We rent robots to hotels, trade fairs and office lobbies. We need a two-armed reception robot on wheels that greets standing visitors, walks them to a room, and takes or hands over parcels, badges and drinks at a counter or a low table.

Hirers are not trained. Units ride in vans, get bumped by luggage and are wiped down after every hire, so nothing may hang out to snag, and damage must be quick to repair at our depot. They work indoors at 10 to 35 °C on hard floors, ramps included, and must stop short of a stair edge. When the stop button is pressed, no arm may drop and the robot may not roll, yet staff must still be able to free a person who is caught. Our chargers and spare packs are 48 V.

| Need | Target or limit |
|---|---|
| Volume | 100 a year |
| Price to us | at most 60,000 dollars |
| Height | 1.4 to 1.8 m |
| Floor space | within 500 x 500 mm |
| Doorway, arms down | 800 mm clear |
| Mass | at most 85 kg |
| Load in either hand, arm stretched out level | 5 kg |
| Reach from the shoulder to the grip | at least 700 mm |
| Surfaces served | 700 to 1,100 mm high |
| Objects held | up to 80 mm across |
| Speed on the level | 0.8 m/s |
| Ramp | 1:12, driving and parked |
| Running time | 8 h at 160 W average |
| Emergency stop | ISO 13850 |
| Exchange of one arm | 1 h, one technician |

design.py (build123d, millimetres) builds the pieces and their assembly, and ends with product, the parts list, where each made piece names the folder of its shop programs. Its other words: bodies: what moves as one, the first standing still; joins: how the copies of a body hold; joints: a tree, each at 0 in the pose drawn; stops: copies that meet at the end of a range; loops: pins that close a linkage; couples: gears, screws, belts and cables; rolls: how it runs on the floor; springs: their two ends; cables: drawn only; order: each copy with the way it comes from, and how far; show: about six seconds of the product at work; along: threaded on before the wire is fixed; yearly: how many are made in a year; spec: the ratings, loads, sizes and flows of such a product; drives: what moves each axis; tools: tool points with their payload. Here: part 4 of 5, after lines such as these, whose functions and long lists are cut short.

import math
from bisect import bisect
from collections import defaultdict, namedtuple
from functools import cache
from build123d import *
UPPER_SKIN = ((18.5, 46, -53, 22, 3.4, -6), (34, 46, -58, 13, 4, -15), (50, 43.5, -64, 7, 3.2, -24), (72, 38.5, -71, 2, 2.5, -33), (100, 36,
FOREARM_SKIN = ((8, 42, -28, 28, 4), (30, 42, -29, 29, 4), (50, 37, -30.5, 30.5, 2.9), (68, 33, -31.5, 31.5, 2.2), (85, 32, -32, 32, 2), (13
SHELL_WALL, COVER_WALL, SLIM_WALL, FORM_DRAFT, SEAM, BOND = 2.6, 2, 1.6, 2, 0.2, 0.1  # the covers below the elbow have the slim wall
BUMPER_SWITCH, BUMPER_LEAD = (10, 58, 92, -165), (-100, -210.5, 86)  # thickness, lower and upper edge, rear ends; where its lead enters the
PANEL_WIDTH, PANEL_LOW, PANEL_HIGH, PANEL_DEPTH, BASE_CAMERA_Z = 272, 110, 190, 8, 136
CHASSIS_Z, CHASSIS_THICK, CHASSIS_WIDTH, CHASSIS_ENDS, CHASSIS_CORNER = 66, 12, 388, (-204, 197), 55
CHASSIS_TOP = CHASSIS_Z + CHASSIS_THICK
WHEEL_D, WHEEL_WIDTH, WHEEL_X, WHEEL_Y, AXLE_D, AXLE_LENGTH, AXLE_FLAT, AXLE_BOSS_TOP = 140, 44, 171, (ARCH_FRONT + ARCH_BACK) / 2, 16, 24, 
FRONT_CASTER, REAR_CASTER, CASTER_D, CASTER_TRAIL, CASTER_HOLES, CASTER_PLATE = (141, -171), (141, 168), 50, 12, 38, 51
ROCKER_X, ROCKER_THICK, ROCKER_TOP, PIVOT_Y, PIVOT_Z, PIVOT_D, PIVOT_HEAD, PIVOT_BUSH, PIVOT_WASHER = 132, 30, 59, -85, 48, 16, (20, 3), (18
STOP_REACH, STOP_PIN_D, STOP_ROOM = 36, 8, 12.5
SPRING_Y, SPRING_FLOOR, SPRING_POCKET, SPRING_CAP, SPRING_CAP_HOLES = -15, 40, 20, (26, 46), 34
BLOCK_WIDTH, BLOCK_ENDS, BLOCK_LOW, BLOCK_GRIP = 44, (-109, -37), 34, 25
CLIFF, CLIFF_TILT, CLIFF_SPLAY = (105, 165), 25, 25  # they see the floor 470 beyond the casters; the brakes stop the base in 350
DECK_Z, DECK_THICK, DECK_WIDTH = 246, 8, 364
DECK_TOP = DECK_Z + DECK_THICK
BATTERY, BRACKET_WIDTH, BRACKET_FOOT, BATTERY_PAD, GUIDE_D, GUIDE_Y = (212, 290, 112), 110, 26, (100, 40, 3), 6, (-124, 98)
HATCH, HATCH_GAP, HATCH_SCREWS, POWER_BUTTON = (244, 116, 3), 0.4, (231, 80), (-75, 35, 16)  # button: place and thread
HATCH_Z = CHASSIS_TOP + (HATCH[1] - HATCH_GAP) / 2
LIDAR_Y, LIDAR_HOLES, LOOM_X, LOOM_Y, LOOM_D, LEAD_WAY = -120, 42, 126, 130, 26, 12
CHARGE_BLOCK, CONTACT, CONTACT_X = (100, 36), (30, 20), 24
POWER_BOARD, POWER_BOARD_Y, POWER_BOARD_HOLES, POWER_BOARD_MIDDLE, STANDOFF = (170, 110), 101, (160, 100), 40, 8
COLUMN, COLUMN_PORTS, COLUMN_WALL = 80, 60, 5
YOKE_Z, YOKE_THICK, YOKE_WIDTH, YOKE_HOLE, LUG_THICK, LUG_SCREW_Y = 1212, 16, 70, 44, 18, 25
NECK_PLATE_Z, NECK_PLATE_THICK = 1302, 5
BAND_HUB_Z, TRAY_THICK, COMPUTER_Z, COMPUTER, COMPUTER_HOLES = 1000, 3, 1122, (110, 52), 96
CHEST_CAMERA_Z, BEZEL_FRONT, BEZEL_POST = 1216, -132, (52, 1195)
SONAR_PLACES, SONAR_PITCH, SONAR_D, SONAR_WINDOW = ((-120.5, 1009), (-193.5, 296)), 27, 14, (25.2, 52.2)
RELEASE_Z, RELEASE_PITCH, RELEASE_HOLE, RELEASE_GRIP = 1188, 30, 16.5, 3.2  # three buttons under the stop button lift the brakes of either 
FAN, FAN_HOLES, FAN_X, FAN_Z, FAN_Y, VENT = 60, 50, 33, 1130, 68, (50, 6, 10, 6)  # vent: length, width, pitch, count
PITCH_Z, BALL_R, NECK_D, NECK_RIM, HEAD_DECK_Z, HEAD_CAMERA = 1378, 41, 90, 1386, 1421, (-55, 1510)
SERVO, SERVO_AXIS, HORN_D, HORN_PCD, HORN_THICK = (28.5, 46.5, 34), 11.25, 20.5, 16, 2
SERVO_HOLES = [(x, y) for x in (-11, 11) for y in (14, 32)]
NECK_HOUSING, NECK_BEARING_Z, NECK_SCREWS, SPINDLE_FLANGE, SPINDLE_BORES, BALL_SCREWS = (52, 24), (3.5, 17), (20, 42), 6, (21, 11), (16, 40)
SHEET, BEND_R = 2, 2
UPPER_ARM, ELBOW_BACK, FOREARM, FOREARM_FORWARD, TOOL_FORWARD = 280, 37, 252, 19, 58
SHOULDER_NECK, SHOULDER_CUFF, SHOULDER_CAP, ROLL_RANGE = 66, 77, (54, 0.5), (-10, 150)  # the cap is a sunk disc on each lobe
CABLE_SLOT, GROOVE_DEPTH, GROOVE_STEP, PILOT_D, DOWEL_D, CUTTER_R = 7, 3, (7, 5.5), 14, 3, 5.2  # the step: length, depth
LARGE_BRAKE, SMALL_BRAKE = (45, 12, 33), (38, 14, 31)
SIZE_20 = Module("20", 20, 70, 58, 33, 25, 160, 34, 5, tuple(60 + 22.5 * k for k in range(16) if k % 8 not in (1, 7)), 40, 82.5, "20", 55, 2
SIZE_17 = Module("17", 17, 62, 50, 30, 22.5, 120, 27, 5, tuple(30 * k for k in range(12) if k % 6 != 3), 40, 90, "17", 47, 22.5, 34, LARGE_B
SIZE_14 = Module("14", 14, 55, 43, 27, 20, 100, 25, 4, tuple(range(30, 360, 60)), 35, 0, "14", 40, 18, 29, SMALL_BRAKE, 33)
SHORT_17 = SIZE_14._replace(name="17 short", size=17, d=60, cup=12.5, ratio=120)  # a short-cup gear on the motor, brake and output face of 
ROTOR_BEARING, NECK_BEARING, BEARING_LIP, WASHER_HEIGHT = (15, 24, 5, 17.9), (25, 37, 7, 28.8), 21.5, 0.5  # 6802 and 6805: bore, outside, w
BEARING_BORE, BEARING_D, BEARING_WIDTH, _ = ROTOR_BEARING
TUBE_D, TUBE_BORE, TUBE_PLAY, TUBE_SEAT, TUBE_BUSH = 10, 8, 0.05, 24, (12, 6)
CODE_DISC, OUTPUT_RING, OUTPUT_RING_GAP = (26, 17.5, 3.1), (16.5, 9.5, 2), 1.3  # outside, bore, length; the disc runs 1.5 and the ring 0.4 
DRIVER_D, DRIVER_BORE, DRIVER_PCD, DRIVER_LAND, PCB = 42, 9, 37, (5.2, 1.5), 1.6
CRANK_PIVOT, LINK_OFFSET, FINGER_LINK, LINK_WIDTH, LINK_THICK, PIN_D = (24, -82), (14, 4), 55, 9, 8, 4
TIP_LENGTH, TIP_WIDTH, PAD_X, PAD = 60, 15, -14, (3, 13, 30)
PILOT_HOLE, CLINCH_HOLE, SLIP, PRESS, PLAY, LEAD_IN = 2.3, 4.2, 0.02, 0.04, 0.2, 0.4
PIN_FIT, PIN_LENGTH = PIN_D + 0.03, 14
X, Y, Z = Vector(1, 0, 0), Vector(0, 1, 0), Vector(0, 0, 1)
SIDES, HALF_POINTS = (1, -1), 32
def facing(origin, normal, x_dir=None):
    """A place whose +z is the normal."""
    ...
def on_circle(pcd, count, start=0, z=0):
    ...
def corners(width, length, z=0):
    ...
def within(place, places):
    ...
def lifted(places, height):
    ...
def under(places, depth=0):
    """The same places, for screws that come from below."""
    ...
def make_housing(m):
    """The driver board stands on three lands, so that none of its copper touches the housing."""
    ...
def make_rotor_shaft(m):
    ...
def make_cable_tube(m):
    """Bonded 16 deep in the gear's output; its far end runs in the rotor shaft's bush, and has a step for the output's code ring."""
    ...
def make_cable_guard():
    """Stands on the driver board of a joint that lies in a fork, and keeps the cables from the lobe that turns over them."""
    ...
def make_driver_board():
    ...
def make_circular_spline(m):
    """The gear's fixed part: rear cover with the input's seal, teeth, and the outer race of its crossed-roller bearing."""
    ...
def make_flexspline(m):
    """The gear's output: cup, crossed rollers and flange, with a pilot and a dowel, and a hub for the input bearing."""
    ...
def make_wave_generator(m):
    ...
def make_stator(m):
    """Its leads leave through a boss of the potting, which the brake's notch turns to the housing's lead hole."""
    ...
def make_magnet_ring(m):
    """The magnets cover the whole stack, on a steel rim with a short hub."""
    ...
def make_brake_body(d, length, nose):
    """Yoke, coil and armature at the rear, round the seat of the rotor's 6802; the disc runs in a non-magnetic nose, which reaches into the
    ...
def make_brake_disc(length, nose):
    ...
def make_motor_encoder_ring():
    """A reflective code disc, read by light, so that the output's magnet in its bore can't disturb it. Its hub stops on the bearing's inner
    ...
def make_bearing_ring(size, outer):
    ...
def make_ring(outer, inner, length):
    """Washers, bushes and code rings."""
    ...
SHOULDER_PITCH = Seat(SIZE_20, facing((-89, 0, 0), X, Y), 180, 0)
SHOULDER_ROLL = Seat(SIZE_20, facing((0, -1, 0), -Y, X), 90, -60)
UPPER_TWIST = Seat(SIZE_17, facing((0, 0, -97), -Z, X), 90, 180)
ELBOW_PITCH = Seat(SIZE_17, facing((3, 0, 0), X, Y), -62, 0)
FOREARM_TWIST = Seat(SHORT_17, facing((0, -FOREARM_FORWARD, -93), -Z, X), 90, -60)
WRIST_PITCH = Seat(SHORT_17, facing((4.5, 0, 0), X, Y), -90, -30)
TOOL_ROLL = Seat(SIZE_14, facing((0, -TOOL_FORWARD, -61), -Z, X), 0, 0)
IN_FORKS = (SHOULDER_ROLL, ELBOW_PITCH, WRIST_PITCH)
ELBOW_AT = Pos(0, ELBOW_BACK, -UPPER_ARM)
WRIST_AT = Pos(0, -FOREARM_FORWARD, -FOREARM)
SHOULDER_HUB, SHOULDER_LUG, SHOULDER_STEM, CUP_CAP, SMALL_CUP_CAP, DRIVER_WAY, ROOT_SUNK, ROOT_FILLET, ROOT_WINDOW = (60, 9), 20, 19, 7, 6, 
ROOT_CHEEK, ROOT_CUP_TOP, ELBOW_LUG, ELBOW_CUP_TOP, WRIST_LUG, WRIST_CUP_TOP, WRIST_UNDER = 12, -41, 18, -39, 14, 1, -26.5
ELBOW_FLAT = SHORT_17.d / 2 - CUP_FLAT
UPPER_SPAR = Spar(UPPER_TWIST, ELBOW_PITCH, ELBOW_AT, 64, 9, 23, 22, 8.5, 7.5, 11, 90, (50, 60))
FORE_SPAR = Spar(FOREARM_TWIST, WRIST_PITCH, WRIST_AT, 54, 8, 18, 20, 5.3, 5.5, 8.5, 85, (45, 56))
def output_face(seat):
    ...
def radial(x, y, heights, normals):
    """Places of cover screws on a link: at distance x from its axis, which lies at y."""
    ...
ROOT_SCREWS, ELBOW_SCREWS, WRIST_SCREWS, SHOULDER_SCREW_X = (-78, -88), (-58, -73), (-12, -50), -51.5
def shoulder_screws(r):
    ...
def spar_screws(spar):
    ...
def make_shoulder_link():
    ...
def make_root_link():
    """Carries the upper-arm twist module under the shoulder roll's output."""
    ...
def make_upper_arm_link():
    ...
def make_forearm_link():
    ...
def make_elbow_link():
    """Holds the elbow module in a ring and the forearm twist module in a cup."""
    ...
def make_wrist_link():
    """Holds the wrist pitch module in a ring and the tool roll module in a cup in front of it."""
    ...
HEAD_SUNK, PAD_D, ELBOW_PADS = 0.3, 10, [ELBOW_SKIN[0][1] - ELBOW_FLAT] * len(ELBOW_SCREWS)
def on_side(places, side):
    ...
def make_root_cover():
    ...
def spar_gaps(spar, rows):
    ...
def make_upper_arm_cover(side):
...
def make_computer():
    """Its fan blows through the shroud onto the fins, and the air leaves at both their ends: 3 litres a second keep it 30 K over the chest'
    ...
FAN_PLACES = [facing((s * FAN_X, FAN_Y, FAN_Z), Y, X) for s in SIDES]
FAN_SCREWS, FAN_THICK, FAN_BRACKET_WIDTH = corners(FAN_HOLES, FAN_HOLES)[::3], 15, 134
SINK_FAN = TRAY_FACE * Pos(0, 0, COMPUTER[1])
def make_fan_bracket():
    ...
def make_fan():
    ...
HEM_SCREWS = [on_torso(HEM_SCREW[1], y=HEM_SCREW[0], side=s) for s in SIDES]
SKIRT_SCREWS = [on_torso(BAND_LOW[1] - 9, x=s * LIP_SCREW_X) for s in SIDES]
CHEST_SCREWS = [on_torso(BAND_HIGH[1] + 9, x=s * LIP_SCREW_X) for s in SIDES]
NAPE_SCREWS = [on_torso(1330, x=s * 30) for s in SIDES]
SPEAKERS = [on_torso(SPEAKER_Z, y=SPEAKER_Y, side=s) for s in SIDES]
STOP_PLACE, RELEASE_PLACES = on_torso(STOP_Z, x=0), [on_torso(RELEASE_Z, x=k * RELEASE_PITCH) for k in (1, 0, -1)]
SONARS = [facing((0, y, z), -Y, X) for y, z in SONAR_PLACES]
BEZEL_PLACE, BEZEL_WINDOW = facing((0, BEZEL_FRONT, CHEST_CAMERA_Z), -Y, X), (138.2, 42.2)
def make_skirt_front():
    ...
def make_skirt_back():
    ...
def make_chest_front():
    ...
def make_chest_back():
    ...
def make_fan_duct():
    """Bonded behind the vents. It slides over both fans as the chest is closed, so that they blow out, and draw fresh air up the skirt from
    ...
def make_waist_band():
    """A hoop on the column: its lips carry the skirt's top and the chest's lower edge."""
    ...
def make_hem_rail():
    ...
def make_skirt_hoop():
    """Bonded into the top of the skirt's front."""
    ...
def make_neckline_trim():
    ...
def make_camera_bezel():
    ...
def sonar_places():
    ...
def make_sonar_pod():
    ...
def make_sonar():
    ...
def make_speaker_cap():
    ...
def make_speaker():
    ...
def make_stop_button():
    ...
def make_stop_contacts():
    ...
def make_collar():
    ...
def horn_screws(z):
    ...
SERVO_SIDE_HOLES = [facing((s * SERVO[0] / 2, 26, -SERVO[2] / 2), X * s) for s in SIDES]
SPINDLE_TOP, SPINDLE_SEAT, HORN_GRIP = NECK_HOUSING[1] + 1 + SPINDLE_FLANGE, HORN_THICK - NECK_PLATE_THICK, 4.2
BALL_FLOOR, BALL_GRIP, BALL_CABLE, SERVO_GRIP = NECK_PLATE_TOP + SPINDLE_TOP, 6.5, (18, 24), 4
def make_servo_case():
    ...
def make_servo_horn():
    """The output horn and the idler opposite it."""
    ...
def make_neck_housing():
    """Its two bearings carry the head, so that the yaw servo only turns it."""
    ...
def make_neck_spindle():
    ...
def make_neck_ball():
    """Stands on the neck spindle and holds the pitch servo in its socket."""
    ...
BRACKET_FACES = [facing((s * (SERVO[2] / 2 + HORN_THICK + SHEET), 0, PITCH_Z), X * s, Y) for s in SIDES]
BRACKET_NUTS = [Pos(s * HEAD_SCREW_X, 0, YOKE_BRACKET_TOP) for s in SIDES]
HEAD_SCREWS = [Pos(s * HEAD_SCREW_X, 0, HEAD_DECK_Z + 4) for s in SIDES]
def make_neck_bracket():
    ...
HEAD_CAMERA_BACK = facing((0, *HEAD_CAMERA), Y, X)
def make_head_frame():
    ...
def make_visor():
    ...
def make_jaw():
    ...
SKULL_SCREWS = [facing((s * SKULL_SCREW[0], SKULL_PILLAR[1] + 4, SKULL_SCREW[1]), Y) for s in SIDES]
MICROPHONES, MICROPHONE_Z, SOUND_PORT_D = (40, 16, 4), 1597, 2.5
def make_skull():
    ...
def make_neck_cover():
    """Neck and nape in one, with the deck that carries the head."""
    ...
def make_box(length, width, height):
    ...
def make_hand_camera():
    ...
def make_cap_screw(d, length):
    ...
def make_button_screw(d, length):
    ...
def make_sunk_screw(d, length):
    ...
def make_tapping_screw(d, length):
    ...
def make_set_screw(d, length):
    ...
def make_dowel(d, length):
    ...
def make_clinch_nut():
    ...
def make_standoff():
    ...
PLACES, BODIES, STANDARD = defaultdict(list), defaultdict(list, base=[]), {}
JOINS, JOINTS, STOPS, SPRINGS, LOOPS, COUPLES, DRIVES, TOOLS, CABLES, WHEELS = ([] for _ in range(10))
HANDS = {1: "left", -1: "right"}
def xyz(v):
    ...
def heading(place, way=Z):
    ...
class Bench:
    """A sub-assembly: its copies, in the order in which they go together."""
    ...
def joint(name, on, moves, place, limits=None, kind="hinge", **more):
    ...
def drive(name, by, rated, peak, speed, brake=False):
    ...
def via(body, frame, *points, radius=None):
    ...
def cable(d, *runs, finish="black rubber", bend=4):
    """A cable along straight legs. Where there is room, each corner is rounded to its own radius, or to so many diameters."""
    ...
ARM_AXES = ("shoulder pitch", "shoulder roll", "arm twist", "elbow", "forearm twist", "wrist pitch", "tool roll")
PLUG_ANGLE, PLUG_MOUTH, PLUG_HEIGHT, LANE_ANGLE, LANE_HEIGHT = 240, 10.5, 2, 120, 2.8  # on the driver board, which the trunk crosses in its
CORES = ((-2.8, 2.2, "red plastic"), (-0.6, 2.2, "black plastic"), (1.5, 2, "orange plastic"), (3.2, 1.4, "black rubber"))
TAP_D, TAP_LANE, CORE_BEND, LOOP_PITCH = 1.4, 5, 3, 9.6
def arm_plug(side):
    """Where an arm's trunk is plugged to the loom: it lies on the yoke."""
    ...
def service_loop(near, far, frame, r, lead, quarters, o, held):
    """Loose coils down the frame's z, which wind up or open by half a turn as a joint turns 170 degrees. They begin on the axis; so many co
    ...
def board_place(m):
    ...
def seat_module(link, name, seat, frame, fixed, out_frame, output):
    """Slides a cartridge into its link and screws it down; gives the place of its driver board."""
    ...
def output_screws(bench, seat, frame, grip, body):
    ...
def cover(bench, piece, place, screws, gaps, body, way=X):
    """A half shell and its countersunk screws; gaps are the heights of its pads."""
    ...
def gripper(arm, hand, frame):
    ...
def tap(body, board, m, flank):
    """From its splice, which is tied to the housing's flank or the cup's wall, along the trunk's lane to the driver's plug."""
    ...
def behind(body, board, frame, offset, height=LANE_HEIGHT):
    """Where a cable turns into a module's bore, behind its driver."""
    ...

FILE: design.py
def arm(robot, side):
    """Builds an arm on its lug, from the shoulder outward, and lowers it onto the yoke."""
    hand = HANDS[side]
    limb = Bench(f"{hand} arm")
    shoulder, root, upper, elbow, fore, wrist, palm = (f"{hand} {part}" for part in ("shoulder", "arm root", "upper arm", "elbow link", "forearm", "wrist", "hand"))
    a1, a2, a3, a4, a5, a6, a7 = (f"{hand} {axis}" for axis in ARM_AXES)
    S, R = SHOULDER_AT[side], Pos(SHOULDER_AT[side].position)
    E, W = R * ELBOW_AT, R * ELBOW_AT * WRIST_AT
    T = W * output_face(TOOL_ROLL) * PALM_FACE
    joint(a1, "base", shoulder, R * facing((0, 0, 0), X), (-170, 170))
    joint(a2, shoulder, root, R * facing((0, 0, 0), -Y * side), ROLL_RANGE)
    joint(a3, root, upper, R * facing((0, 0, 0), Z * side), (-265, 75))  # centred between the parked fold, to the back, and the working one, to the front
    joint(a4, upper, elbow, E * facing((0, 0, 0), X), (0, 135))
    joint(a5, elbow, fore, W * facing((0, 0, 0), Z * side), (-75, 265))
    joint(a6, fore, wrist, W * facing((0, 0, 0), X), (-20, 160))
    joint(a7, wrist, palm, T * facing((0, 0, 0), Z * side), (-170, 170))

    foot = R * Rot(0, 0, 90 - 90 * side)
    limb.fasten("Dowel pin", PIN_D, PIN_LENGTH, within(foot, lifted(LUG_PINS, -PIN_LENGTH / 2)), press=limb.put("Shoulder lug", foot))
    b1 = seat_module(limb, a1, SHOULDER_PITCH, S, "base", S, shoulder)
    limb.put("Shoulder link", S, X * side, 20, shoulder)
    output_screws(limb, SHOULDER_PITCH, S, SHOULDER_HUB[1], shoulder)
    b2 = seat_module(limb, a2, SHOULDER_ROLL, S, shoulder, R, root)
    for half in (S, S * Rot(180, 0, 0)):
        cover(limb, "Shoulder cover", half, shoulder_screws(SHOULDER_HUB[0] / 2)[:1], [(SHOULDER_NECK - SHOULDER_HUB[0]) / 2], shoulder, Z)
    limb.put("Arm root link", R, -Y, 80, root)
    output_screws(limb, SHOULDER_ROLL, R, ROOT_CHEEK - ROOT_SUNK, root)
    b3 = seat_module(limb, a3, UPPER_TWIST, R, root, R, upper)
    limb.put("Upper arm link", E, -Z, 20, upper)
    output_screws(limb, UPPER_TWIST, R, UPPER_SPAR.hub_thick, upper)

    bench = Bench(elbow, E, elbow)
    bench.put("Elbow link")
    b4 = seat_module(bench, a4, ELBOW_PITCH, E, elbow, E, upper)
    b5 = seat_module(bench, a5, FOREARM_TWIST, E, elbow, E, fore)
    for s in SIDES:
        cover(bench, f"Elbow cover {HANDS[s]}", E, radial(ELBOW_FLAT, -FOREARM_FORWARD, ELBOW_SCREWS, [X * s]), ELBOW_PADS, elbow, X * s)
    bench.put("Forearm link", WRIST_AT, -Z, 20, fore)
    output_screws(bench, FOREARM_TWIST, E, FORE_SPAR.hub_thick, fore)
    limb.take(bench, -X, 12)
    output_screws(limb, ELBOW_PITCH, E, UPPER_SPAR.cheek - SIZE_17.screw, upper)

    bench = Bench(wrist, W, wrist)
    bench.put("Wrist link")
    b6 = seat_module(bench, a6, WRIST_PITCH, W, wrist, W, fore)
    b7 = seat_module(bench, a7, TOOL_ROLL, W, wrist, W, palm)
    for s in SIDES:
        cover(bench, f"Wrist cover {HANDS[s]}", W, radial(SIZE_14.d / 2, -TOOL_FORWARD, WRIST_SCREWS, [X * s]), (2.5, 2.5), wrist, X * s)
    limb.take(bench, -X, 12)
    output_screws(limb, WRIST_PITCH, W, FORE_SPAR.cheek - SHORT_17.screw, fore)
    gripper(limb, hand, T)

    for s in SIDES:
        cover(limb, "Arm root cover", R * Rot(0, 0, 90 * s), radial(SIZE_17.d / 2, 0, ROOT_SCREWS, [X]), (5, 5), root)
        cover(limb, f"Upper arm cover {HANDS[s]}", E, on_side(spar_screws(UPPER_SPAR), s), spar_gaps(UPPER_SPAR, UPPER_SKIN), upper, X * s)
        cover(limb, "Forearm cover", W * Rot(0, 0, 90 - 90 * s), on_side(spar_screws(FORE_SPAR), 1), spar_gaps(FORE_SPAR, FOREARM_SKIN), fore)
    robot.take(limb, Z, 10, X * side * 60)
    robot.fasten("Cap screw", 6, 25, under([Pos(side * LUG_X, s * LUG_SCREW_Y, YOKE_Z) for s in SIDES]))

    def groove(body, frame, spar, o, ramp):
        """Out through a long link's window, and along its cheek's groove to the next module's bore."""
        floor, (near, far) = spar.cheek - GROOVE_DEPTH + 1.3, spar.window
        return via(body, frame * output_face(spar.pitch), (-far, o, -24), (-near - 2, o, floor - 3.8), (ramp - near, o, floor), (0, o, floor))

    def way(o):
        """A core's way from the yoke into the palm, at a distance o from the lane's middle. The four joints that turn 340 degrees have a service loop each."""
        roll_groove = output_face(SHOULDER_ROLL).position.Y - ROOT_CHEEK + GROOVE_DEPTH - 1.3
        roll_back, elbow_back, wrist_back = ((s.at * board_place(s.module) * Pos(0, 0, PCB + LANE_HEIGHT)).position for s in IN_FORKS)
        chest, spar, forearm = foot * facing((-138, 0, 0), X, Y), E * Pos(0, -ELBOW_BACK, 143) * Rot(0, 0, 90), W * Pos(0, 0, 123)
        return [*service_loop(shoulder, "base", chest, 16, 12, 8, o, 3)[::-1], *via(shoulder, chest, (0, o * side, 0)),
                *via(shoulder, S, (-42.5, 0, o), (-42.5, 14.5, o), (-32.5, 23, o), (-32.5, roll_back.Y, o)),
                *behind(shoulder, b2, S, (0, 0, o)), *via(root, R, (o, roll_groove, 0), (o, roll_groove, -39), (o, -38, -51), (o, -24, -52)),
                *behind(root, b3, R, (o, 0, 0), 3.6), *via(root, spar, (0, -o, 0)), *service_loop(root, upper, spar, 11, 12, 12, o, 6),
                *via(upper, E, (-6 - o, -26, 102 + o), (-3 - o, -27, 80)), *groove(upper, E, UPPER_SPAR, o, 9),
                *behind(elbow, b4, E, (0, 0.88 * o, -0.48 * o)), *via(elbow, E, (elbow_back.X, 0.88 * o - 13.5, -24 - o / 2), (-22.5, o - 15.5, -24 - o / 2), (-20, o - 19, -36), (-17, o - 19, -48.5)),
                *behind(elbow, b5, E, (0, o, 0), 4.5), *via(elbow, forearm, (0, o, 0)), *service_loop(elbow, fore, forearm, 10.5, 11, 9, o, 4),
                *via(fore, W, (-6 - o, 10.5, 91 + o), (-3 - o, 10, 72)), *groove(fore, W, FORE_SPAR, o, 11.5),
                *behind(wrist, b6, W, (0, -0.39 * o, 0.92 * o)), *via(wrist, W, (wrist_back.X, -23 - 0.39 * o, 0.92 * o - 10), (-15.2, -24, o - 11), (-10, -43, o - 11)),
                *behind(wrist, b7, W, (o, 0, 0), 8), *via(wrist, T, (o, 0, -13)), *service_loop(wrist, palm, T * Pos(0, 0, -13), 19, 8, 7, o, 1)]

    for o, d, colour in CORES:
        coax = o == CORES[-1][0]
        start = [(side * 44, -65, COMPUTER_TOP), (side * 44, -65, 1242), arm_plug(side)[1]] if coax else [arm_plug(side)[1]]
        end = [(0, -19, MOUNT_CABLE_Z), (0, -33, MOUNT_CABLE_Z), (0, -36, -62.5)] if coax else [(0, -15, o - 38)]
        cable(d, via("base", Pos(), *start), way(o), via(palm, T, *end), finish=colour, bend=CORE_BEND)
    cable(TAP_D, via("base", Pos(), arm_plug(side)[1], (side * 88, 12 * side, 1240)), via("base", b1 * Rot(0, 0, PLUG_ANGLE), (3, 0, 9), (PLUG_MOUTH, 0, PCB + PLUG_HEIGHT / 2)), finish="orange plastic")
    for body, board, seat in ((shoulder, b2, SHOULDER_ROLL), (root, b3, UPPER_TWIST), (elbow, b4, ELBOW_PITCH), (elbow, b5, FOREARM_TWIST), (wrist, b6, WRIST_PITCH), (wrist, b7, TOOL_ROLL)):
        tap(body, board, seat.module, seat in IN_FORKS)


# ---------------------------------------------------------------- the base

def caster(bench, name, place):
    fork, wheel = f"{name} caster", f"{name} caster wheel"
    WHEELS.append([wheel, bench.unit([("Caster plate", place, "base"), ("Caster fork", place, fork), ("Caster wheel", place * CASTER_AXLE, wheel)], -Z, 20)[2]])
    bench.fasten("Button screw", 5, 10, under(within(place, corners(CASTER_HOLES, CASTER_HOLES)), 2.5))
    joint(fork, "base", fork, place)
    joint(wheel, fork, wheel, place * CASTER_AXLE)

def bogie(robot, side):
    """Rocker, drive wheel and pivot block go in from below as one; the spring follows from above."""
    hand, rocker, wheel = HANDS[side], f"{HANDS[side]} rocker", f"{HANDS[side]} wheel"
    outward = lambda x, y: facing((side * x, y, PIVOT_Z), X * side)
    hub, pin_end = facing((side * WHEEL_X, WHEEL_Y, WHEEL_D / 2), X * side, Z), BLOCK_X - BLOCK_WIDTH / 2 - PIVOT_BUSH[3]
    bench, bearer = Bench(f"{hand} bogie", body=rocker), Bench(f"{hand} pivot block")
    lever = bench.put("Rocker", Pos(side * ROCKER_X, 0))
    bench.put("Pivot pin", outward(pin_end, PIVOT_Y), X * side, 80, press=lever)
    stop, = bench.fasten("Dowel pin", STOP_PIN_D, 30, [outward(ROCKER_X - ROCKER_THICK / 2 - 10, PIVOT_Y + STOP_REACH)], press=lever)
    stator, rotor, tyre = bench.unit([("Hub motor stator", hub, rocker), ("Hub motor rotor", hub, wheel), ("Tyre", hub, wheel)], X * side, 45)
    bench.fasten("Set screw", 8, 12, [Pos(side * ROCKER_X, WHEEL_Y, WHEEL_D / 2 + AXLE_FLAT + 12)])
    seat = bearer.put("Pivot block", Pos(side * BLOCK_X, 0))
    for s in SIDES:
        bearer.put("Pivot bush", facing((side * BLOCK_X + s * BLOCK_WIDTH / 2, PIVOT_Y, PIVOT_Z), X * s), X * s, 16, press=seat)
    bench.take(bearer, -X * side, 50)
    bench.put("Pivot washer", outward(pin_end - PIVOT_WASHER[2], PIVOT_Y), -X * side, 10)
    bench.fasten("Cap screw", 6, 16, under([outward(pin_end, PIVOT_Y)], PIVOT_WASHER[2]))
    robot.fasten("Dowel pin", PIN_D, PIN_LENGTH, block_pins(side * BLOCK_X, CHASSIS_Z - 5), press="Chassis-1")
    robot.take(bench, -Z, 90)
    robot.fasten("Cap screw", 6, 35, under(block_screws(side * BLOCK_X, CHASSIS_Z), BLOCK_GRIP))
    spring, top = robot.put("Wheel spring", spring_seat(side, SPRING_FLOOR), Z, 45), spring_seat(side, CHASSIS_TOP)
    robot.put("Spring cap", top, Z, 20)
    robot.fasten("Cap screw", 5, 12, lifted(spring_cap_screws(top), SHEET))
    SPRINGS.append({"copy": spring, "from": [rocker, xyz(spring_seat(side, SPRING_FLOOR))], "to": ["base", xyz(top)]})
    joint(rocker, "base", rocker, across(side * ROCKER_X, PIVOT_Y), (-ROCKER_SWING, ROCKER_SWING), holds_by="load")  # the floor holds it against its spring; the wheel rises and drops 8
    joint(wheel, rocker, wheel, facing(hub.position, X))
    STOPS.extend({"joint": rocker, "at": s * ROCKER_SWING, "between": [stop, seat]} for s in SIDES)
    drive(wheel, (stator, rotor), 5, 15, 820, brake=True)
    WHEELS.append([wheel, tyre])


def battery_bracket(robot, end):
    bench = Bench(f"battery bracket {end}", Pos(0, 0, CHASSIS_TOP) * Rot(0, 0, 90 - 90 * end))
    bracket = bench.put("Battery bracket")
    bench.put("Battery pad", facing((0, BATTERY[1] / 2 + BEND_R, BATTERY_PAD[1] / 2 + 6), -Y, X), -Y, 40, glue=bracket)
    robot.take(bench, Y * end, 100)
    robot.fasten("Cap screw", 5, 10, lifted(BRACKET_SCREWS[end < 0::2], SHEET))


def base(robot):
    chassis = robot.put("Chassis")
    for place in post_places(CHASSIS_TOP):
        robot.put("Post", place)
    robot.fasten("Countersunk screw", 8, 25, under(post_places(CHASSIS_Z)))
    robot.fasten("Dowel pin", GUIDE_D, 20, lifted(BATTERY_GUIDES, -CHASSIS_THICK), press=chassis)
    for (end, side), place in CASTERS.items():
        caster(robot, f"{HANDS[side]} {end}", place)
    for side in SIDES:
        bogie(robot, side)
    battery_bracket(robot, -1)

    shell, face, hatch = Bench("base shell"), Bench("base panel", PANEL_PLACE), Bench("hatch", HATCH_PLACE)
    tub = shell.put("Base cover")
    shell.put("Bumper switch", Pos(), -Y, 30, glue=tub)
    face.put("Base panel", glue=tub)
    camera(face, "Depth camera", BASE_CAMERA_PLACE, BASE_CAMERA)
    shell.take(face, heading(PANEL_PLACE), 50)
    for s in SIDES:
        shell.put("Hatch cleat", HATCH_PLACE * Rot(0, 0, 90 - 90 * s), -heading(HATCH_PLACE), 20, glue=tub)
    robot.take(shell, Z, 230)
    robot.fasten("Button screw", 4, 12, BASE_SCREWS)
    robot.put("Battery", Pos(0, 0, CHASSIS_TOP), Y, 370)
    battery_bracket(robot, 1)
    holder = hatch.put("Charge block", Pos(), Z, 20, glue=hatch.put("Hatch"))
    for s in SIDES:
        hatch.put("Charge contact", Pos(s * CONTACT_X, 0, -1), Z, 10, glue=holder)
    hatch.put("Power button", Pos(*POWER_BUTTON[:2]), Z, 40)
    hatch.put("Power button nut", Pos(*POWER_BUTTON[:2], -HATCH[2]), -Z, 35)
    robot.take(hatch, heading(HATCH_PLACE), 45)
    robot.fasten("Tapping screw", 2.9, 13, within(HATCH_PLACE, corners(*HATCH_SCREWS)))

    deck = Bench("deck")
    plate = deck.put("Deck")
    mast = Bench("column")
    column = mast.put("Column")
    mast.put("Column grommet", COLUMN_WINDOW_PLACE, Y, 15, press=column)
    mast.fasten("Dowel pin", PIN_D, PIN_LENGTH, lifted(column_pins(YOKE_Z) + under(column_pins(DECK_TOP)), -PIN_LENGTH / 2), press=column)
    deck.take(mast, Z, 20)
    for place in lead_ways():
        deck.put("Lead grommet", place, Z, 15, press=plate)
    for place in CLIFF_PLACES:
        deck.put("Cliff sensor", place, -Z, 20)
        deck.fasten("Cap screw", 3, 8, under(within(place, CLIFF_HOLES), 2))
    deck.fasten("Cap screw", 8, 25, under(corners(COLUMN_PORTS, COLUMN_PORTS, DECK_Z)))
    deck.put("Lidar", Pos(0, LIDAR_Y, DECK_Z), -Z)
    deck.fasten("Countersunk screw", 3, 16, within(Pos(0, LIDAR_Y), corners(LIDAR_HOLES, LIDAR_HOLES, DECK_TOP)))
    for piece, unit in (("Contactor", CONTACTOR), ("Converter", CONVERTER), ("Brake resistor", RESISTOR), ("Inertial unit", INERTIAL)):
        screw_down(deck, piece, unit)
    for place in board_posts(DECK_TOP):
        deck.put("Standoff", place, Z, 12)
    deck.put("Power board", POWER_BOARD_PLACE)
    deck.fasten("Cap screw", 3, 6, board_posts(DECK_TOP + STANDOFF + PCB))
    robot.take(deck, Z, 60)
    robot.fasten("Cap screw", 8, 20, post_places(DECK_TOP))
    for place in LOOM_PLACES:
        robot.put("Loom sleeve", place * Pos(0, 0, DECK_TOP), Z, 70, glue=plate)


POWER_BOARD_PLACE, COMPUTER_TOP = Pos(0, POWER_BOARD_Y, DECK_TOP + STANDOFF), COMPUTER_Z + COMPUTER[0] / 2


def screw_down(bench, piece, unit):
    for place in unit.places:
        bench.put(piece, place, heading(place))
        bench.fasten("Cap screw", 4, 10, within(place, unit_screws(unit, UNIT_LUG)))


def camera(bench, piece, place, size):
    bench.put(piece, place, heading(place), 35)
    bench.fasten("Cap screw", 3, 8, under([place * Pos(s * CAMERA_HOLES / 2, 0) for s in SIDES], size[2] + 3))


# ---------------------------------------------------------------- torso, neck and head

def with_nuts(piece, places, body):
    """A sheet bracket with a self-clinching nut behind each place."""
    bench = Bench(piece.lower(), body=body)
    bracket = bench.put(piece)
    for place in under(places, SHEET):
        bench.put("Clinch nut", place, heading(place), 5, press=bracket)
    return bench


def spine(robot):
    robot.put("Waist band", Pos(), Z, 320)
    robot.fasten("Cap screw", 4, 10, lifted(BAND_SCREWS, 5 + PLAY))
    screw_down(robot, "Network switch", NETWORK)
    screw_down(robot, "Buffer battery", BUFFER)
    tray = Bench("computer")
    tray.put("Computer tray")
    tray.put("Computer", TRAY_FACE, -Y)
    tray.fasten("Cap screw", 4, 10, under(within(TRAY_FACE, corners(COMPUTER_HOLES, COMPUTER_HOLES)), TRAY_THICK))
    tray.put("Fan", SINK_FAN, -Y, 20)
    tray.fasten("Cap screw", 3, 20, lifted(within(SINK_FAN, FAN_SCREWS), FAN_THICK))
    robot.take(tray, -Y)
    robot.fasten("Cap screw", 4, 8, lifted(TRAY_SCREWS, TRAY_THICK))
    robot.take(with_nuts("Fan bracket", [f * p for f in FAN_PLACES for p in FAN_SCREWS], "base"), Y)
    robot.fasten("Cap screw", 4, 8, lifted(FAN_BRACKET_SCREWS, SHEET))
    for place in FAN_PLACES:
        robot.put("Fan", place, Y)
        robot.fasten("Cap screw", 3, 20, lifted(within(place, FAN_SCREWS), FAN_THICK))
    robot.put("Loom gland", Pos(0, 0, YOKE_Z + 8), Z, 25, press=robot.put("Yoke"))
    robot.fasten("Cap screw", 8, 35, corners(COLUMN_PORTS, COLUMN_PORTS, YOKE_Z + YOKE_THICK))


def neck_and_head(robot):
    neck = Bench("neck")
    neck.put("Neck plate")
    drive("neck yaw", neck.unit([("Servo case", YAW_SERVO, "base"), ("Servo horn", YAW_SERVO, "neck")], -Z), 2, 4.8, 120)
    neck.fasten("Cap screw", 2.5, 10, [YAW_SERVO * Pos(x, y, NECK_PLATE_THICK) for x, y in SERVO_HOLES])
    pedestal = Bench("neck bearing", Pos(0, 0, NECK_PLATE_TOP))
    housing = pedestal.put("Neck housing")
    rings = [pedestal.unit([("Neck bearing outer ring", Pos(0, 0, z), "base"), ("Neck bearing inner ring", Pos(0, 0, z), "neck")], way, 15) for z, way in zip(NECK_BEARING_Z, (-Z, Z))]
    JOINS.extend([outer, housing, "glue"] for outer, _ in rings)  # retaining compound
    pedestal.put("Neck spindle", Pos(), Z, 35, "neck", glue=[inner for _, inner in rings])
    neck.take(pedestal, Z, 15)
    neck.fasten("Cap screw", 2, 6, horn_screws(NECK_PLATE_TOP + SPINDLE_SEAT + HORN_GRIP), "neck")
    neck.fasten("Cap screw", 3, 12, under(corners(*NECK_SCREWS, NECK_PLATE_Z)))
    neck.put("Neck ball", body="neck")
    neck.fasten("Cap screw", 3, 12, corners(*BALL_SCREWS, BALL_FLOOR + BALL_GRIP), "neck")
    nod = Bench("nod")
    drive("neck pitch", nod.unit([("Servo case", PITCH_SERVO, "neck"), ("Servo horn", PITCH_SERVO, "head")]), 2, 4.8, 120)
    nod.take(with_nuts("Neck bracket", BRACKET_NUTS, "head"))
    nod.fasten("Cap screw", 2, 4, [f * p for f in BRACKET_FACES for p in horn_screws(0)], "head")
    neck.take(nod)
    neck.fasten("Cap screw", 2.5, 8, lifted(within(PITCH_SERVO, SERVO_SIDE_HOLES), SERVO_GRIP), "neck")
    neck.put("Collar", Pos(), Z, 130)
    neck.fasten("Tapping screw", 2.9, 13, under(COLLAR_FEET, NECK_PLATE_THICK))
    robot.take(neck, Z, 60)
    robot.fasten("Cap screw", 4, 12, corners(2 * LUG_X, 2 * LUG_SCREW_Y, NECK_PLATE_TOP))
    joint("neck yaw", "base", "neck", Pos(0, 0, PITCH_Z), (-90, 90))
    joint("neck pitch", "neck", "head", facing((0, 0, PITCH_Z), X), (-20, 40))

    nape = robot.put("Neck cover", body="head")
    jaw = robot.put("Jaw trim", Pos(), Z, 160, "head", glue=nape)
    eyes = Bench("eyes", body="head")
    eyes.put("Head frame")
    eyes.put("Depth camera", facing((0, HEAD_CAMERA[0] - BASE_CAMERA[2], HEAD_CAMERA[1]), -Y, X), -Y)
    eyes.fasten("Cap screw", 3, 8, [HEAD_CAMERA_BACK * Pos(s * CAMERA_HOLES / 2, 0, SHEET) for s in SIDES])
    robot.take(eyes, Z, 130)
    robot.fasten("Cap screw", 3, 25, lifted(HEAD_SCREWS, SHEET), "head")
    crown = Bench("crown", body="head")
    crown.put("Microphone array", Pos(0, 0, MICROPHONE_Z - MICROPHONES[2]), -Z, 100, glue=crown.put("Skull"))
    robot.take(crown, Z, 130)
    robot.fasten("Tapping screw", 2.9, 13, SKULL_SCREWS, "head")
    robot.put("Visor", Pos(), -Y, 110, "head", glue=jaw)


def sonar_pod(bench, shell, place):
    pod = bench.put("Sonar pod", place, -Y, 25, glue=shell)
    for p in sonar_places():
        bench.put("Sonar", place * p, -Y, 20, glue=pod)


def skirt(robot):
    front = Bench("skirt front")
    shell = front.put("Skirt front")
    sonar_pod(front, shell, SONARS[1])
    front.put("Skirt hoop", Pos(), Y, 140, glue=shell)
    for s in SIDES:
        front.put("Hem rail", Rot(0, 0, 90 - 90 * s), -X * s, 20, glue=shell)
    robot.take(front, -Y, 260)
    robot.fasten("Cap screw", 4, 12, [p for s in SIDES for p in rail_screws(s, DECK_TOP + 6)])
    robot.fasten("Cap screw", 4, 10, lifted(HOOP_SCREWS, HOOP_ARM + BOND))
    robot.put("Skirt back", Pos(), Y, 220)
    robot.fasten("Tapping screw", 2.9, 13, HEM_SCREWS + SKIRT_SCREWS)


def chest(robot):
    front, bezel, back = Bench("chest front"), Bench("bezel", BEZEL_PLACE), Bench("chest back")
    shell = front.put("Chest front")
    front.put("Neckline trim", Pos(), -Y, 30, glue=shell)
    bezel.put("Camera bezel", glue=shell)
    camera(bezel, "Chest camera", Pos(), CHEST_CAMERA)
    front.steps += [{"group": bezel.name, "steps": bezel.steps}, {"put": ["@" + bezel.name], "from": xyz(Y), "travel": 60}]
    sonar_pod(front, shell, SONARS[0])
    for place in SPEAKERS:
        cap = front.put("Speaker cap", place, heading(place), 20, glue=shell)
        front.put("Speaker", place, -heading(place), 20, glue=cap)
    robot.take(front, -Y, 160)
    robot.fasten("Tapping screw", 2.9, 13, BEZEL_SCREWS)
    back.put("Fan duct", Pos(), -Y, 40, glue=back.put("Chest back"))
    for place in RELEASE_PLACES:
        back.put("Release button", place, heading(place), 40)
        back.put("Release button nut", place * Pos(0, 0, -RELEASE_GRIP), -heading(place), 35)
    back.put("Stop button", STOP_PLACE, heading(STOP_PLACE), 25)
    back.put("Stop contacts", STOP_PLACE * Pos(0, 0, -STOP_GRIP), -heading(STOP_PLACE), 20)
    robot.take(back, Y, 140)
    robot.fasten("Tapping screw", 2.9, 13, CHEST_SCREWS + NAPE_SCREWS)


STOP_GRIP = 3.4

# ---------------------------------------------------------------- the loom

POWER_PLUGS = {"battery plus": (9, 45), "battery minus": (-9, 45), "charger": (-30, 46), "left wheel": (56, 45), "right wheel": (-56, 45), "sonar": (32, 47),
               "left arm": (14, -46), "right arm": (-14, -46), "computer": (-37, -46), "brakes": (-31, -35), "neck": (35, -46), "stop": (51, -46), "bus": (-53, -47), "left coil": (66, -46), "right coil": (-66, -46),
               "left contactor": (73, -29), "right contactor": (-73, -29), "left converter": (73, -8), "right converter": (-71, -8), "resistor": (75, 9), "inertial": (-74, 9), "buffer": (50, -16), "bumper": (-58, 20),
               "left front cliff": (75, 24), "right front cliff": (-75, 24), "left rear cliff": (75, 36), "right rear cliff": (-75, 36)}


LEADS = ((-1.1, "red plastic"), (1.1, "black plastic"))  # the two cores of a twin lead


def loom():
    def lay(d, *points, finish="black rubber"):
        cable(d, via("base", Pos(), *points), finish=finish)

    def at(name, height):
        """Into a plug of the power board, from above."""
        x, y = POWER_PLUGS[name]
        return [(x, POWER_BOARD_Y + y, height), (x, POWER_BOARD_Y + y, DECK_TOP + STANDOFF + PCB + 4)]

    def sleeve(side, x, y, low, high):
        return [(side * (LOOM_X + x), LOOM_Y + y, z) for z in (low, high)]

    def column(name, z, top):
        """In at the column's window and out through the yoke."""
        x, y, _ = RISERS[name]
        return [(x, 50, COLUMN_WINDOW[1] + z), (x, y, COLUMN_WINDOW[1] + z), (x, y, top)]

    def computer(x, y=-60, height=1200):
        return [(x, y, height), (x, y, COMPUTER_TOP)]

    for pole, o, colour in (("plus", 4, "red rubber"), ("minus", -4, "black rubber")):
        lay(6, (66 - 1.5 * o, BATTERY[1] / 2, 106), (66 - 1.5 * o, 172 + o, 106), (121, 172 + o, 122), *sleeve(1, -4.5, o, 165, 320), (60, 142 + 2 * o, 320 - o), *at(f"battery {pole}", 320 - o), finish=colour)
    studs = [(place * Pos(0, 0, CONTACTOR.size[2])).position for place in CONTACTOR.places]
    lay(6, *[(p.X, p.Y - 10, z) for p in studs[:1] for z in (p.Z, 345)], (50, -62, 345), (-50, -62, 345), *[(p.X, p.Y - 10, z) for p in studs[1:] for z in (345, p.Z)], finish="red rubber")
    for s, stud in zip(SIDES, studs):
        hand = HANDS[s]
        lay(2.5, xyz(HATCH_PLACE * Pos(-s * CONTACT_X, 0, -1)), (s * CONTACT_X, 174 - 2 * s, HATCH_Z), (-112, 174 - 2 * s, 150), *sleeve(-1, -5, 2 * s, 175, 316 + 2 * s),
            *[(x + 2.5 * s, y, z) for x, y, z in at("charger", 316 + 2 * s)], finish="red rubber")
        cable(4, via(f"{hand} rocker", Pos(), (s * 128, WHEEL_Y, WHEEL_D / 2), (s * 112, WHEEL_Y, WHEEL_D / 2), (s * 112, WHEEL_Y, 90)),
              via("base", Pos(), (s * 112, 20, 125), (s * 112, 50, 150), (s * 112, 112, 135), *sleeve(s, 4.5, 4, 155, 298), *at(f"{hand} wheel", 298)))  # with slack to lower the bogie and unplug it
        lay(2, (s * CLIFF[0], -CLIFF[1], DECK_Z), (s * CLIFF[0], -CLIFF[1], 274), (s * 134, -125, 274), (s * 134, 70, 286), *at(f"{hand} front cliff", 286))
        lay(2, (s * CLIFF[0], CLIFF[1], DECK_Z), (s * CLIFF[0], CLIFF[1], 282), *at(f"{hand} rear cliff", 282))
        lay(6, (stud.X, stud.Y + 10, stud.Z), (stud.X, stud.Y + 10, 345), *at(f"{hand} contactor", 345), finish="red rubber")
        lay(2.5, (s * 85, stud.Y, 272), (s * 72, stud.Y, 272), (s * 68, 25, 292), *at(f"{hand} coil", 292))
        lay(3.5, (s * 62, -69, 270), (s * 62, -45, 270), (s * 56, 30, 304), *at(f"{hand} converter", 304))
        lay(5, at(f"{hand} arm", 0)[1], (s * 8, 66, 297), *column(f"{hand} arm", -4, 1250)[1:], (s * 25, 12 * s, 1250), (s * 33, 12 * s, YOKE_Z + YOKE_THICK + 3), arm_plug(s)[0], finish="orange plastic")
        lay(2, (s * 34, -50, COMPUTER_TOP), (s * 34, -50, 1246), (s * 38, -20, 1246), (s * 45, 12 * s, YOKE_Z + YOKE_THICK + 4), finish="orange plastic")
        button = RELEASE_PLACES[1 - s]
        lay(2, xyz(button * Pos(0, 0, -30)), xyz(button * Pos(0, 0, -50)), (s * 42, 48, 1240), (s * 47, 12 * s, YOKE_Z + YOKE_THICK + 4), finish="white plastic")
        for o, colour in LEADS:
            lay(1.4, xyz(SPEAKERS[s < 0] * Pos(0, o, -18)), xyz(SPEAKERS[s < 0] * Pos(0, o, -34)), (s * 75, -70, 1090 + o), (s * 55, -70, 1090 + o), finish=colour)
            lay(1.4, (s * 63, FAN_Y + 7, FAN_Z + o), (s * 76, FAN_Y + 7, FAN_Z + o), (s * 76, -60, FAN_Z + 20 + o), (s * 55, -60, FAN_Z + 20 + o), finish=colour)
        lay(1.5, xyz(SONARS[0] * Pos(0, s * SONAR_PITCH / 2, -13)), xyz(SONARS[0] * Pos(0, s * SONAR_PITCH / 2, -56 + 4 * s)), (0, -64.5 - 4 * s, COMPUTER_Z - 55))
        lay(1.5, xyz(SONARS[1] * Pos(0, s * SONAR_PITCH / 2, -13)), (0, -155, 296 + s * SONAR_PITCH / 2), (20, -80, 318 + s), (52, -45, 318 + s), (48, 60, 330 + s), *[(x + s, y, z) for x, y, z in at("sonar", 330 + s)])
    lay(3, (105, 62, DECK_TOP + 22), (105, 62, 298), *at("resistor", 298))
    lay(2.5, (57, 0, 450 - BUFFER.size[0] / 2), (57, 0, 355), *at("buffer", 355), finish="red rubber")
    lay(2, BUMPER_LEAD, (-100, -195, 86), (-113, -153, 145), (-113, 110, 180), *sleeve(-1, 4.5, -3, 190, 296), (-118, 112, 296), *at("bumper", 296))
    lay(2, (-105, 62, DECK_TOP + 14), (-105, 62, 290), *at("inertial", 290))
    lay(3.5, *at("computer", 303)[::-1], *column("computer", 3, 1244), *computer(-24, -60, 1244), finish="red rubber")
    lay(2.5, *at("bus", 309)[::-1], *column("bus", 8, 1252), *computer(-12, -60, 1252))
    for o, colour in LEADS:
        lay(2, *[(x + o, y, z) for x, y, z in at("stop", 309)[::-1]], *column("stop" if o < 0 else "stop return", 8, 1240), xyz(Pos(o, 0) * STOP_PLACE * Pos(0, 0, -STOP_GRIP - 40)), finish="yellow plastic")
        cable(1.4, via("head", Pos(o, 0), (0, 0, MICROPHONE_Z - MICROPHONES[2]), (0, 0, 1560), (35, -25, HEAD_CAMERA[1]), (35, *HEAD_CAMERA)), finish=colour)
        start = (HATCH_PLACE * Pos(POWER_BUTTON[0] + 3 * o, POWER_BUTTON[1], -30)).position
        lay(1.4, tuple(start), (start.X, BATTERY[1] / 2, start.Z), finish=colour)
        lay(1.4, xyz(SINK_FAN * Pos(FAN / 2, o, 7)), xyz(SINK_FAN * Pos(64, o, 7)), (64, -62, 1104 + o), (55, -62, 1104 + o), finish=colour)
    lay(3, *at("brakes", 296)[::-1], *column("brakes", -2, 1244), (-21, 50, 1244), (-16, 52, 1196), *(xyz(RELEASE_PLACES[1] * Pos(0, 0, z)) for z in (-48, -30)), finish="white plastic")
    lay(2.5, *at("neck", 303)[::-1], *column("neck", 3, 1246), (-16, 2, 1256), (-16, 2, NECK_PLATE_Z - SERVO[2]))
    lay(3, (0, -167, BASE_CAMERA_Z), (0, -153, BASE_CAMERA_Z), (113, -153, 145), (113, 110, 180), *sleeve(1, 4.5, -3, 190, 336), (0, 100, 336), *column("camera", 2, 1238), *computer(0, -60, 1238), finish="blue plastic")
    lay(3, (0, LIDAR_Y, DECK_Z), (0, LIDAR_Y, 300), (-52, -48, 310), (-52, 50, 310), (-20, 80, 294), *column("lidar", -6, 1236), (66, 46, 1240), (66, 46, 1195), (52, 12, 1172), (52, 12, 1150), finish="blue plastic")
    lay(3, (50, -22, 1115), (50, -34, 1115), (72, -34, 1115), (72, -70, 1115), (55, -70, 1115), finish="blue plastic")
    lay(3, (0, BEZEL_FRONT + CHEST_CAMERA[2], CHEST_CAMERA_Z), (0, -70, CHEST_CAMERA_Z), (0, -70, COMPUTER_TOP), finish="blue plastic")

    def neck_loop(r, low, aside):
        """Three quarters of a turn round the neck's housing, which winds up and opens as the head turns; then up through the ball."""
        end = math.degrees(math.atan2(BALL_CABLE[1], BALL_CABLE[0])) + aside
        turns = [xyz(on_circle(2 * r, 1, end - 30 * k, low + 2 * (10 - k))[0]) for k in range(10, 0, -1)]
        rise = [xyz(on_circle(2 * math.hypot(*BALL_CABLE), 1, end, z)[0]) for z in (1340, 1367)]
        return via("base", Pos(), (turns[0][0] + 8, 42, 1285), (turns[0][0] + 8, 42, low - 2), *turns[:5]) + via("neck", Pos(), *turns[5:], *rise)

    cable(2, via("base", Pos(), (-10, SERVO[0] / 2, 1285)), neck_loop(35, 1313, 4), via("neck", Pos(), (6, SERVO[0] / 2, 1374)))
    cable(3, via("base", Pos(), *computer(24, -60, 1260)[::-1], (34, 46, 1272)), neck_loop(40, 1317, -3), via("neck", Pos(), (18, 21, 1385)),
          via("head", Pos(), (8, 22, 1412), (8, 24, 1470), (0, -20, HEAD_CAMERA[1]), (0, *HEAD_CAMERA)), finish="blue plastic")


ROBOT = Bench("robot")
base(ROBOT)
spine(ROBOT)
skirt(ROBOT)
for side in SIDES:
    arm(ROBOT, side)
loom()
neck_and_head(ROBOT)
chest(ROBOT)


def copies(name, piece):
    return [place * piece for place in PLACES[name]]


if __name__ == "__main__":
    assembly = Compound(children=[
        *copies("Chassis", make_chassis()),  # Chassis
        *copies("Post", make_post()),  # Post
        *copies("Caster plate", make_caster_plate()),  # Caster plate
        *copies("Caster fork", make_caster_fork()),  # Caster fork
        *copies("Caster wheel", make_caster_wheel()),  # Caster wheel
        *copies("Cliff sensor", make_cliff_sensor()),  # Cliff sensor
        *copies("Lead grommet", make_grommet(LEAD_WAY, DECK_THICK, False)),  # Lead grommet
        *copies("Rocker", make_rocker()),  # Rocker
        *copies("Pivot pin", make_pivot_pin()),  # Pivot pin
        *copies("Pivot block", make_pivot_block()),  # Pivot block
        *copies("Pivot bush", make_pivot_bush()),  # Pivot bush
        *copies("Pivot washer", make_ring(*PIVOT_WASHER)),  # Pivot washer
        *copies("Wheel spring", make_wheel_spring()),  # Wheel spring
        *copies("Spring cap", make_spring_cap()),  # Spring cap
        *copies("Hub motor stator", make_hub_stator()),  # Hub motor stator
        *copies("Hub motor rotor", make_hub_rotor()),  # Hub motor rotor
        *copies("Tyre", make_tyre()),  # Tyre
        *copies("Battery bracket", make_battery_bracket()),  # Battery bracket

        *copies("Battery pad", make_box(*BATTERY_PAD)),  # Battery pad
        *copies("Base cover", make_base_cover()),  # Base cover
        *copies("Base panel", make_base_panel()),  # Base panel
        *copies("Depth camera", make_depth_camera(BASE_CAMERA)),  # Depth camera
        *copies("Bumper switch", make_bumper_switch()),  # Bumper switch
        *copies("Hatch cleat", make_hatch_cleat()),  # Hatch cleat
        *copies("Battery", make_battery()),  # Battery
        *copies("Hatch", make_hatch()),  # Hatch
        *copies("Charge block", make_charge_block()),  # Charge block
        *copies("Charge contact", make_charge_contact()),  # Charge contact
        *copies("Power button", make_power_button()),  # Power button
        *copies("Power button nut", make_power_button_nut()),  # Power button nut
        *copies("Deck", make_deck()),  # Deck
        *copies("Column", make_column()),  # Column
        *copies("Column grommet", make_grommet(COLUMN_WINDOW[0], COLUMN_WALL, True)),  # Column grommet
        *copies("Lidar", make_lidar()),  # Lidar
        *copies("Contactor", make_unit(CONTACTOR)),  # Contactor
        *copies("Converter", make_unit(CONVERTER, 7)),  # Converter
        *copies("Brake resistor", make_unit(RESISTOR, 3)),  # Brake resistor
        *copies("Inertial unit", make_unit(INERTIAL)),  # Inertial unit
        *copies("Standoff", make_standoff()),  # Standoff
        *copies("Power board", make_power_board()),  # Power board
        *copies("Loom sleeve", make_loom_sleeve()),  # Loom sleeve
        *copies("Waist band", make_waist_band()),  # Waist band
        *copies("Network switch", make_unit(NETWORK)),  # Network switch
        *copies("Buffer battery", make_unit(BUFFER)),  # Buffer battery
        *copies("Computer tray", make_computer_tray()),  # Computer tray
        *copies("Computer", make_computer()),  # Computer
        *copies("Fan bracket", make_fan_bracket()),  # Fan bracket
        *copies("Clinch nut", make_clinch_nut()),  # Clinch nut
        *copies("Fan", make_fan()),  # Fan
        *copies("Yoke", make_yoke()),  # Yoke
        *copies("Loom gland", make_loom_gland()),  # Loom gland
        *copies("Skirt front", make_skirt_front()),  # Skirt front
        *copies("Sonar pod", make_sonar_pod()),  # Sonar pod
        *copies("Sonar", make_sonar()),  # Sonar
        *copies("Skirt hoop", make_skirt_hoop()),  # Skirt hoop
        *copies("Hem rail", make_hem_rail()),  # Hem rail
        *copies("Skirt back", make_skirt_back()),  # Skirt back
        *copies("Shoulder lug", make_shoulder_lug()),  # Shoulder lug
        *copies("Housing 20", make_housing(SIZE_20)),  # Housing 20
        *copies("Wave washer", make_ring(BEARING_D - 0.3, 20.5, WASHER_HEIGHT)),  # Wave washer
        *copies("Bearing outer ring", make_bearing_ring(ROTOR_BEARING, True)),  # Bearing outer ring
        *copies("Bearing inner ring", make_bearing_ring(ROTOR_BEARING, False)),  # Bearing inner ring
        *copies("Brake body", make_brake_body(*LARGE_BRAKE)),  # Brake body
        *copies("Brake disc", make_brake_disc(*LARGE_BRAKE[1:])),  # Brake disc
        *copies("Wrist brake body", make_brake_body(*SMALL_BRAKE)),  # Wrist brake body
        *copies("Wrist brake disc", make_brake_disc(*SMALL_BRAKE[1:])),  # Wrist brake disc
        *copies("Tube bush", make_ring(TUBE_BUSH[0] + PRESS, TUBE_D + SLIP, TUBE_BUSH[1])),  # Tube bush
        *copies("Stator 20", make_stator(SIZE_20)),  # Stator 20
        *copies("Long rotor shaft", make_rotor_shaft(SIZE_20)),  # Long rotor shaft
        *copies("Magnet ring 20", make_magnet_ring(SIZE_20)),  # Magnet ring 20
        *copies("Wave generator 20", make_wave_generator(SIZE_20)),  # Wave generator 20
        *copies("Circular spline 20", make_circular_spline(SIZE_20)),  # Circular spline 20
        *copies("Flexspline 20", make_flexspline(SIZE_20)),  # Flexspline 20
        *copies("Long cable tube", make_cable_tube(SIZE_20)),  # Long cable tube
        *copies("Motor encoder ring", make_motor_encoder_ring()),  # Motor encoder ring
        *copies("Output encoder ring", make_ring(*OUTPUT_RING)),  # Output encoder ring
        *copies("Driver board", make_driver_board()),  # Driver board
        *copies("Shoulder link", make_shoulder_link()),  # Shoulder link
        *copies("Cable guard", make_cable_guard()),  # Cable guard
        *copies("Shoulder cover", make_shoulder_cover()),  # Shoulder cover
        *copies("Arm root link", make_root_link()),  # Arm root link
        *copies("Housing 17", make_housing(SIZE_17)),  # Housing 17
        *copies("Stator 17", make_stator(SIZE_17)),  # Stator 17
        *copies("Magnet ring 17", make_magnet_ring(SIZE_17)),  # Magnet ring 17
        *copies("Wave generator 17", make_wave_generator(SIZE_17)),  # Wave generator 17
        *copies("Circular spline 17", make_circular_spline(SIZE_17)),  # Circular spline 17
        *copies("Flexspline 17", make_flexspline(SIZE_17)),  # Flexspline 17
        *copies("Upper arm link", make_upper_arm_link()),  # Upper arm link
        *copies("Elbow link", make_elbow_link()),  # Elbow link
        *copies("Housing 17 short", make_housing(SHORT_17)),  # Housing 17 short
        *copies("Wave generator 17 short", make_wave_generator(SHORT_17)),  # Wave generator 17 short
        *copies("Circular spline 17 short", make_circular_spline(SHORT_17)),  # Circular spline 17 short
        *copies("Flexspline 17 short", make_flexspline(SHORT_17)),  # Flexspline 17 short
        *copies("Housing 14", make_housing(SIZE_14)),  # Housing 14
        *copies("Stator 14", make_stator(SIZE_14)),  # Stator 14
        *copies("Short rotor shaft", make_rotor_shaft(SIZE_14)),  # Short rotor shaft
        *copies("Magnet ring 14", make_magnet_ring(SIZE_14)),  # Magnet ring 14
        *copies("Wave generator 14", make_wave_generator(SIZE_14)),  # Wave generator 14
        *copies("Circular spline 14", make_circular_spline(SIZE_14)),  # Circular spline 14
        *copies("Flexspline 14", make_flexspline(SIZE_14)),  # Flexspline 14
        *copies("Short cable tube", make_cable_tube(SIZE_14)),  # Short cable tube
        *copies("Elbow cover left", make_elbow_cover(1)),  # Elbow cover left
        *copies("Elbow cover right", make_elbow_cover(-1)),  # Elbow cover right
        *copies("Forearm link", make_forearm_link()),  # Forearm link
        *copies("Wrist link", make_wrist_link()),  # Wrist link
        *copies("Wrist cover left", make_wrist_cover(1)),  # Wrist cover left
        *copies("Wrist cover right", make_wrist_cover(-1)),  # Wrist cover right
        *copies("Knuckle block", make_knuckle_block()),  # Knuckle block
        *copies("Gripper motor", make_gripper_motor()),  # Gripper motor
        *copies("Lead screw", make_lead_screw()),  # Lead screw
        *copies("Crosshead", make_crosshead()),  # Crosshead
        *copies("Lead nut", make_lead_nut()),  # Lead nut
        *copies("Grip knob", make_grip_knob()),  # Grip knob
        *copies("Fingertip", make_fingertip()),  # Fingertip
        *copies("Touch pad", make_box(PAD[1], PAD[2], PAD[0])),  # Touch pad
        *copies("Finger crank", make_finger_link(True)),  # Finger crank
        *copies("Finger link", make_finger_link(False)),  # Finger link
        *copies("Palm", make_palm()),  # Palm
        *copies("Hand camera mount", make_hand_camera_mount()),  # Hand camera mount
        *copies("Hand camera", make_hand_camera()),  # Hand camera
        *copies("Arm root cover", make_root_cover()),  # Arm root cover
        *copies("Upper arm cover left", make_upper_arm_cover(1)),  # Upper arm cover left
        *copies("Forearm cover", make_forearm_cover()),  # Forearm cover
        *copies("Upper arm cover right", make_upper_arm_cover(-1)),  # Upper arm cover right
        *copies("Neck plate", make_neck_plate()),  # Neck plate
        *copies("Servo case", make_servo_case()),  # Servo case
        *copies("Servo horn", make_servo_horn()),  # Servo horn
        *copies("Neck housing", make_neck_housing()),  # Neck housing
        *copies("Neck bearing outer ring", make_bearing_ring(NECK_BEARING, True)),  # Neck bearing outer ring
        *copies("Neck bearing inner ring", make_bearing_ring(NECK_BEARING, False)),  # Neck bearing inner ring
        *copies("Neck spindle", make_neck_spindle()),  # Neck spindle
        *copies("Neck ball", make_neck_ball()),  # Neck ball
        *copies("Neck bracket", make_neck_bracket()),  # Neck bracket
        *copies("Collar", make_collar()),  # Collar
        *copies("Neck cover", make_neck_cover()),  # Neck cover
        *copies("Jaw trim", make_jaw()),  # Jaw trim
        *copies("Head frame", make_head_frame()),  # Head frame
        *copies("Skull", make_skull()),  # Skull
        *copies("Microphone array", make_box(*MICROPHONES)),  # Microphone array
        *copies("Visor", make_visor()),  # Visor
        *copies("Chest front", make_chest_front()),  # Chest front
        *copies("Neckline trim", make_neckline_trim()),  # Neckline trim
        *copies("Camera bezel", make_camera_bezel()),  # Camera bezel
        *copies("Chest camera", make_depth_camera(CHEST_CAMERA)),  # Chest camera
        *copies("Speaker cap", make_speaker_cap()),  # Speaker cap
        *copies("Speaker", make_speaker()),  # Speaker
        *copies("Chest back", make_chest_back()),  # Chest back
        *copies("Fan duct", make_fan_duct()),  # Fan duct
        *copies("Release button", make_power_button()),  # Release button
        *copies("Release button nut", make_power_button_nut()),  # Release button nut
        *copies("Stop button", make_stop_button()),  # Stop button
        *copies("Stop contacts", make_stop_contacts()),  # Stop contacts
        *copies("Button screw M3x8", make_button_screw(3, 8)),  # Button screw M3x8
        *copies("Button screw M4x12", make_button_screw(4, 12)),  # Button screw M4x12
        *copies("Button screw M5x10", make_button_screw(5, 10)),  # Button screw M5x10
        *copies("Cap screw M2x4", make_cap_screw(2, 4)),  # Cap screw M2x4
        *copies("Cap screw M2x6", make_cap_screw(2, 6)),  # Cap screw M2x6
        *copies("Cap screw M2.5x8", make_cap_screw(2.5, 8)),  # Cap screw M2.5x8
        *copies("Cap screw M2.5x10", make_cap_screw(2.5, 10)),  # Cap screw M2.5x10
        *copies("Cap screw M3x6", make_cap_screw(3, 6)),  # Cap screw M3x6
        *copies("Cap screw M3x8", make_cap_screw(3, 8)),  # Cap screw M3x8
        *copies("Cap screw M3x12", make_cap_screw(3, 12)),  # Cap screw M3x12
        *copies("Cap screw M3x20", make_cap_screw(3, 20)),  # Cap screw M3x20
        *copies("Cap screw M3x25", make_cap_screw(3, 25)),  # Cap screw M3x25
        *copies("Cap screw M3x35", make_cap_screw(3, 35)),  # Cap screw M3x35
        *copies("Cap screw M3x40", make_cap_screw(3, 40)),  # Cap screw M3x40
        *copies("Cap screw M4x8", make_cap_screw(4, 8)),  # Cap screw M4x8
        *copies("Cap screw M4x10", make_cap_screw(4, 10)),  # Cap screw M4x10
        *copies("Cap screw M4x12", make_cap_screw(4, 12)),  # Cap screw M4x12
        *copies("Cap screw M4x16", make_cap_screw(4, 16)),  # Cap screw M4x16
        *copies("Cap screw M5x10", make_cap_screw(5, 10)),  # Cap screw M5x10
        *copies("Cap screw M5x12", make_cap_screw(5, 12)),  # Cap screw M5x12
        *copies("Cap screw M5x16", make_cap_screw(5, 16)),  # Cap screw M5x16
        *copies("Cap screw M6x16", make_cap_screw(6, 16)),  # Cap screw M6x16
        *copies("Cap screw M6x25", make_cap_screw(6, 25)),  # Cap screw M6x25
        *copies("Cap screw M6x35", make_cap_screw(6, 35)),  # Cap screw M6x35
        *copies("Cap screw M8x20", make_cap_screw(8, 20)),  # Cap screw M8x20
        *copies("Cap screw M8x25", make_cap_screw(8, 25)),  # Cap screw M8x25
        *copies("Cap screw M8x35", make_cap_screw(8, 35)),  # Cap screw M8x35
        *copies("Countersunk screw M2x8", make_sunk_screw(2, 8)),  # Countersunk screw M2x8
        *copies("Countersunk screw M2x10", make_sunk_screw(2, 10)),  # Countersunk screw M2x10
        *copies("Countersunk screw M3x8", make_sunk_screw(3, 8)),  # Countersunk screw M3x8
        *copies("Countersunk screw M3x10", make_sunk_screw(3, 10)),  # Countersunk screw M3x10
        *copies("Countersunk screw M3x16", make_sunk_screw(3, 16)),  # Countersunk screw M3x16
        *copies("Countersunk screw M3x20", make_sunk_screw(3, 20)),  # Countersunk screw M3x20
        *copies("Countersunk screw M8x25", make_sunk_screw(8, 25)),  # Countersunk screw M8x25
        *copies("Dowel pin 4x14", make_dowel(4, 14)),  # Dowel pin 4x14
        *copies("Dowel pin 4x18", make_dowel(4, 18)),  # Dowel pin 4x18
        *copies("Dowel pin 4x35", make_dowel(4, 35)),  # Dowel pin 4x35
        *copies("Dowel pin 6x20", make_dowel(6, 20)),  # Dowel pin 6x20
        *copies("Dowel pin 8x30", make_dowel(8, 30)),  # Dowel pin 8x30
        *copies("Set screw M8x12", make_set_screw(8, 12)),  # Set screw M8x12
        *copies("Tapping screw 2.9x13", make_tapping_screw(2.9, 13)),  # Tapping screw 2.9x13
    ])

# ---------------------------------------------------------------- parts list

WHITE, BLACK, BARE, STEEL = "#f2f2f0 paint", "#111113 paint", "aluminium", "zinc steel"
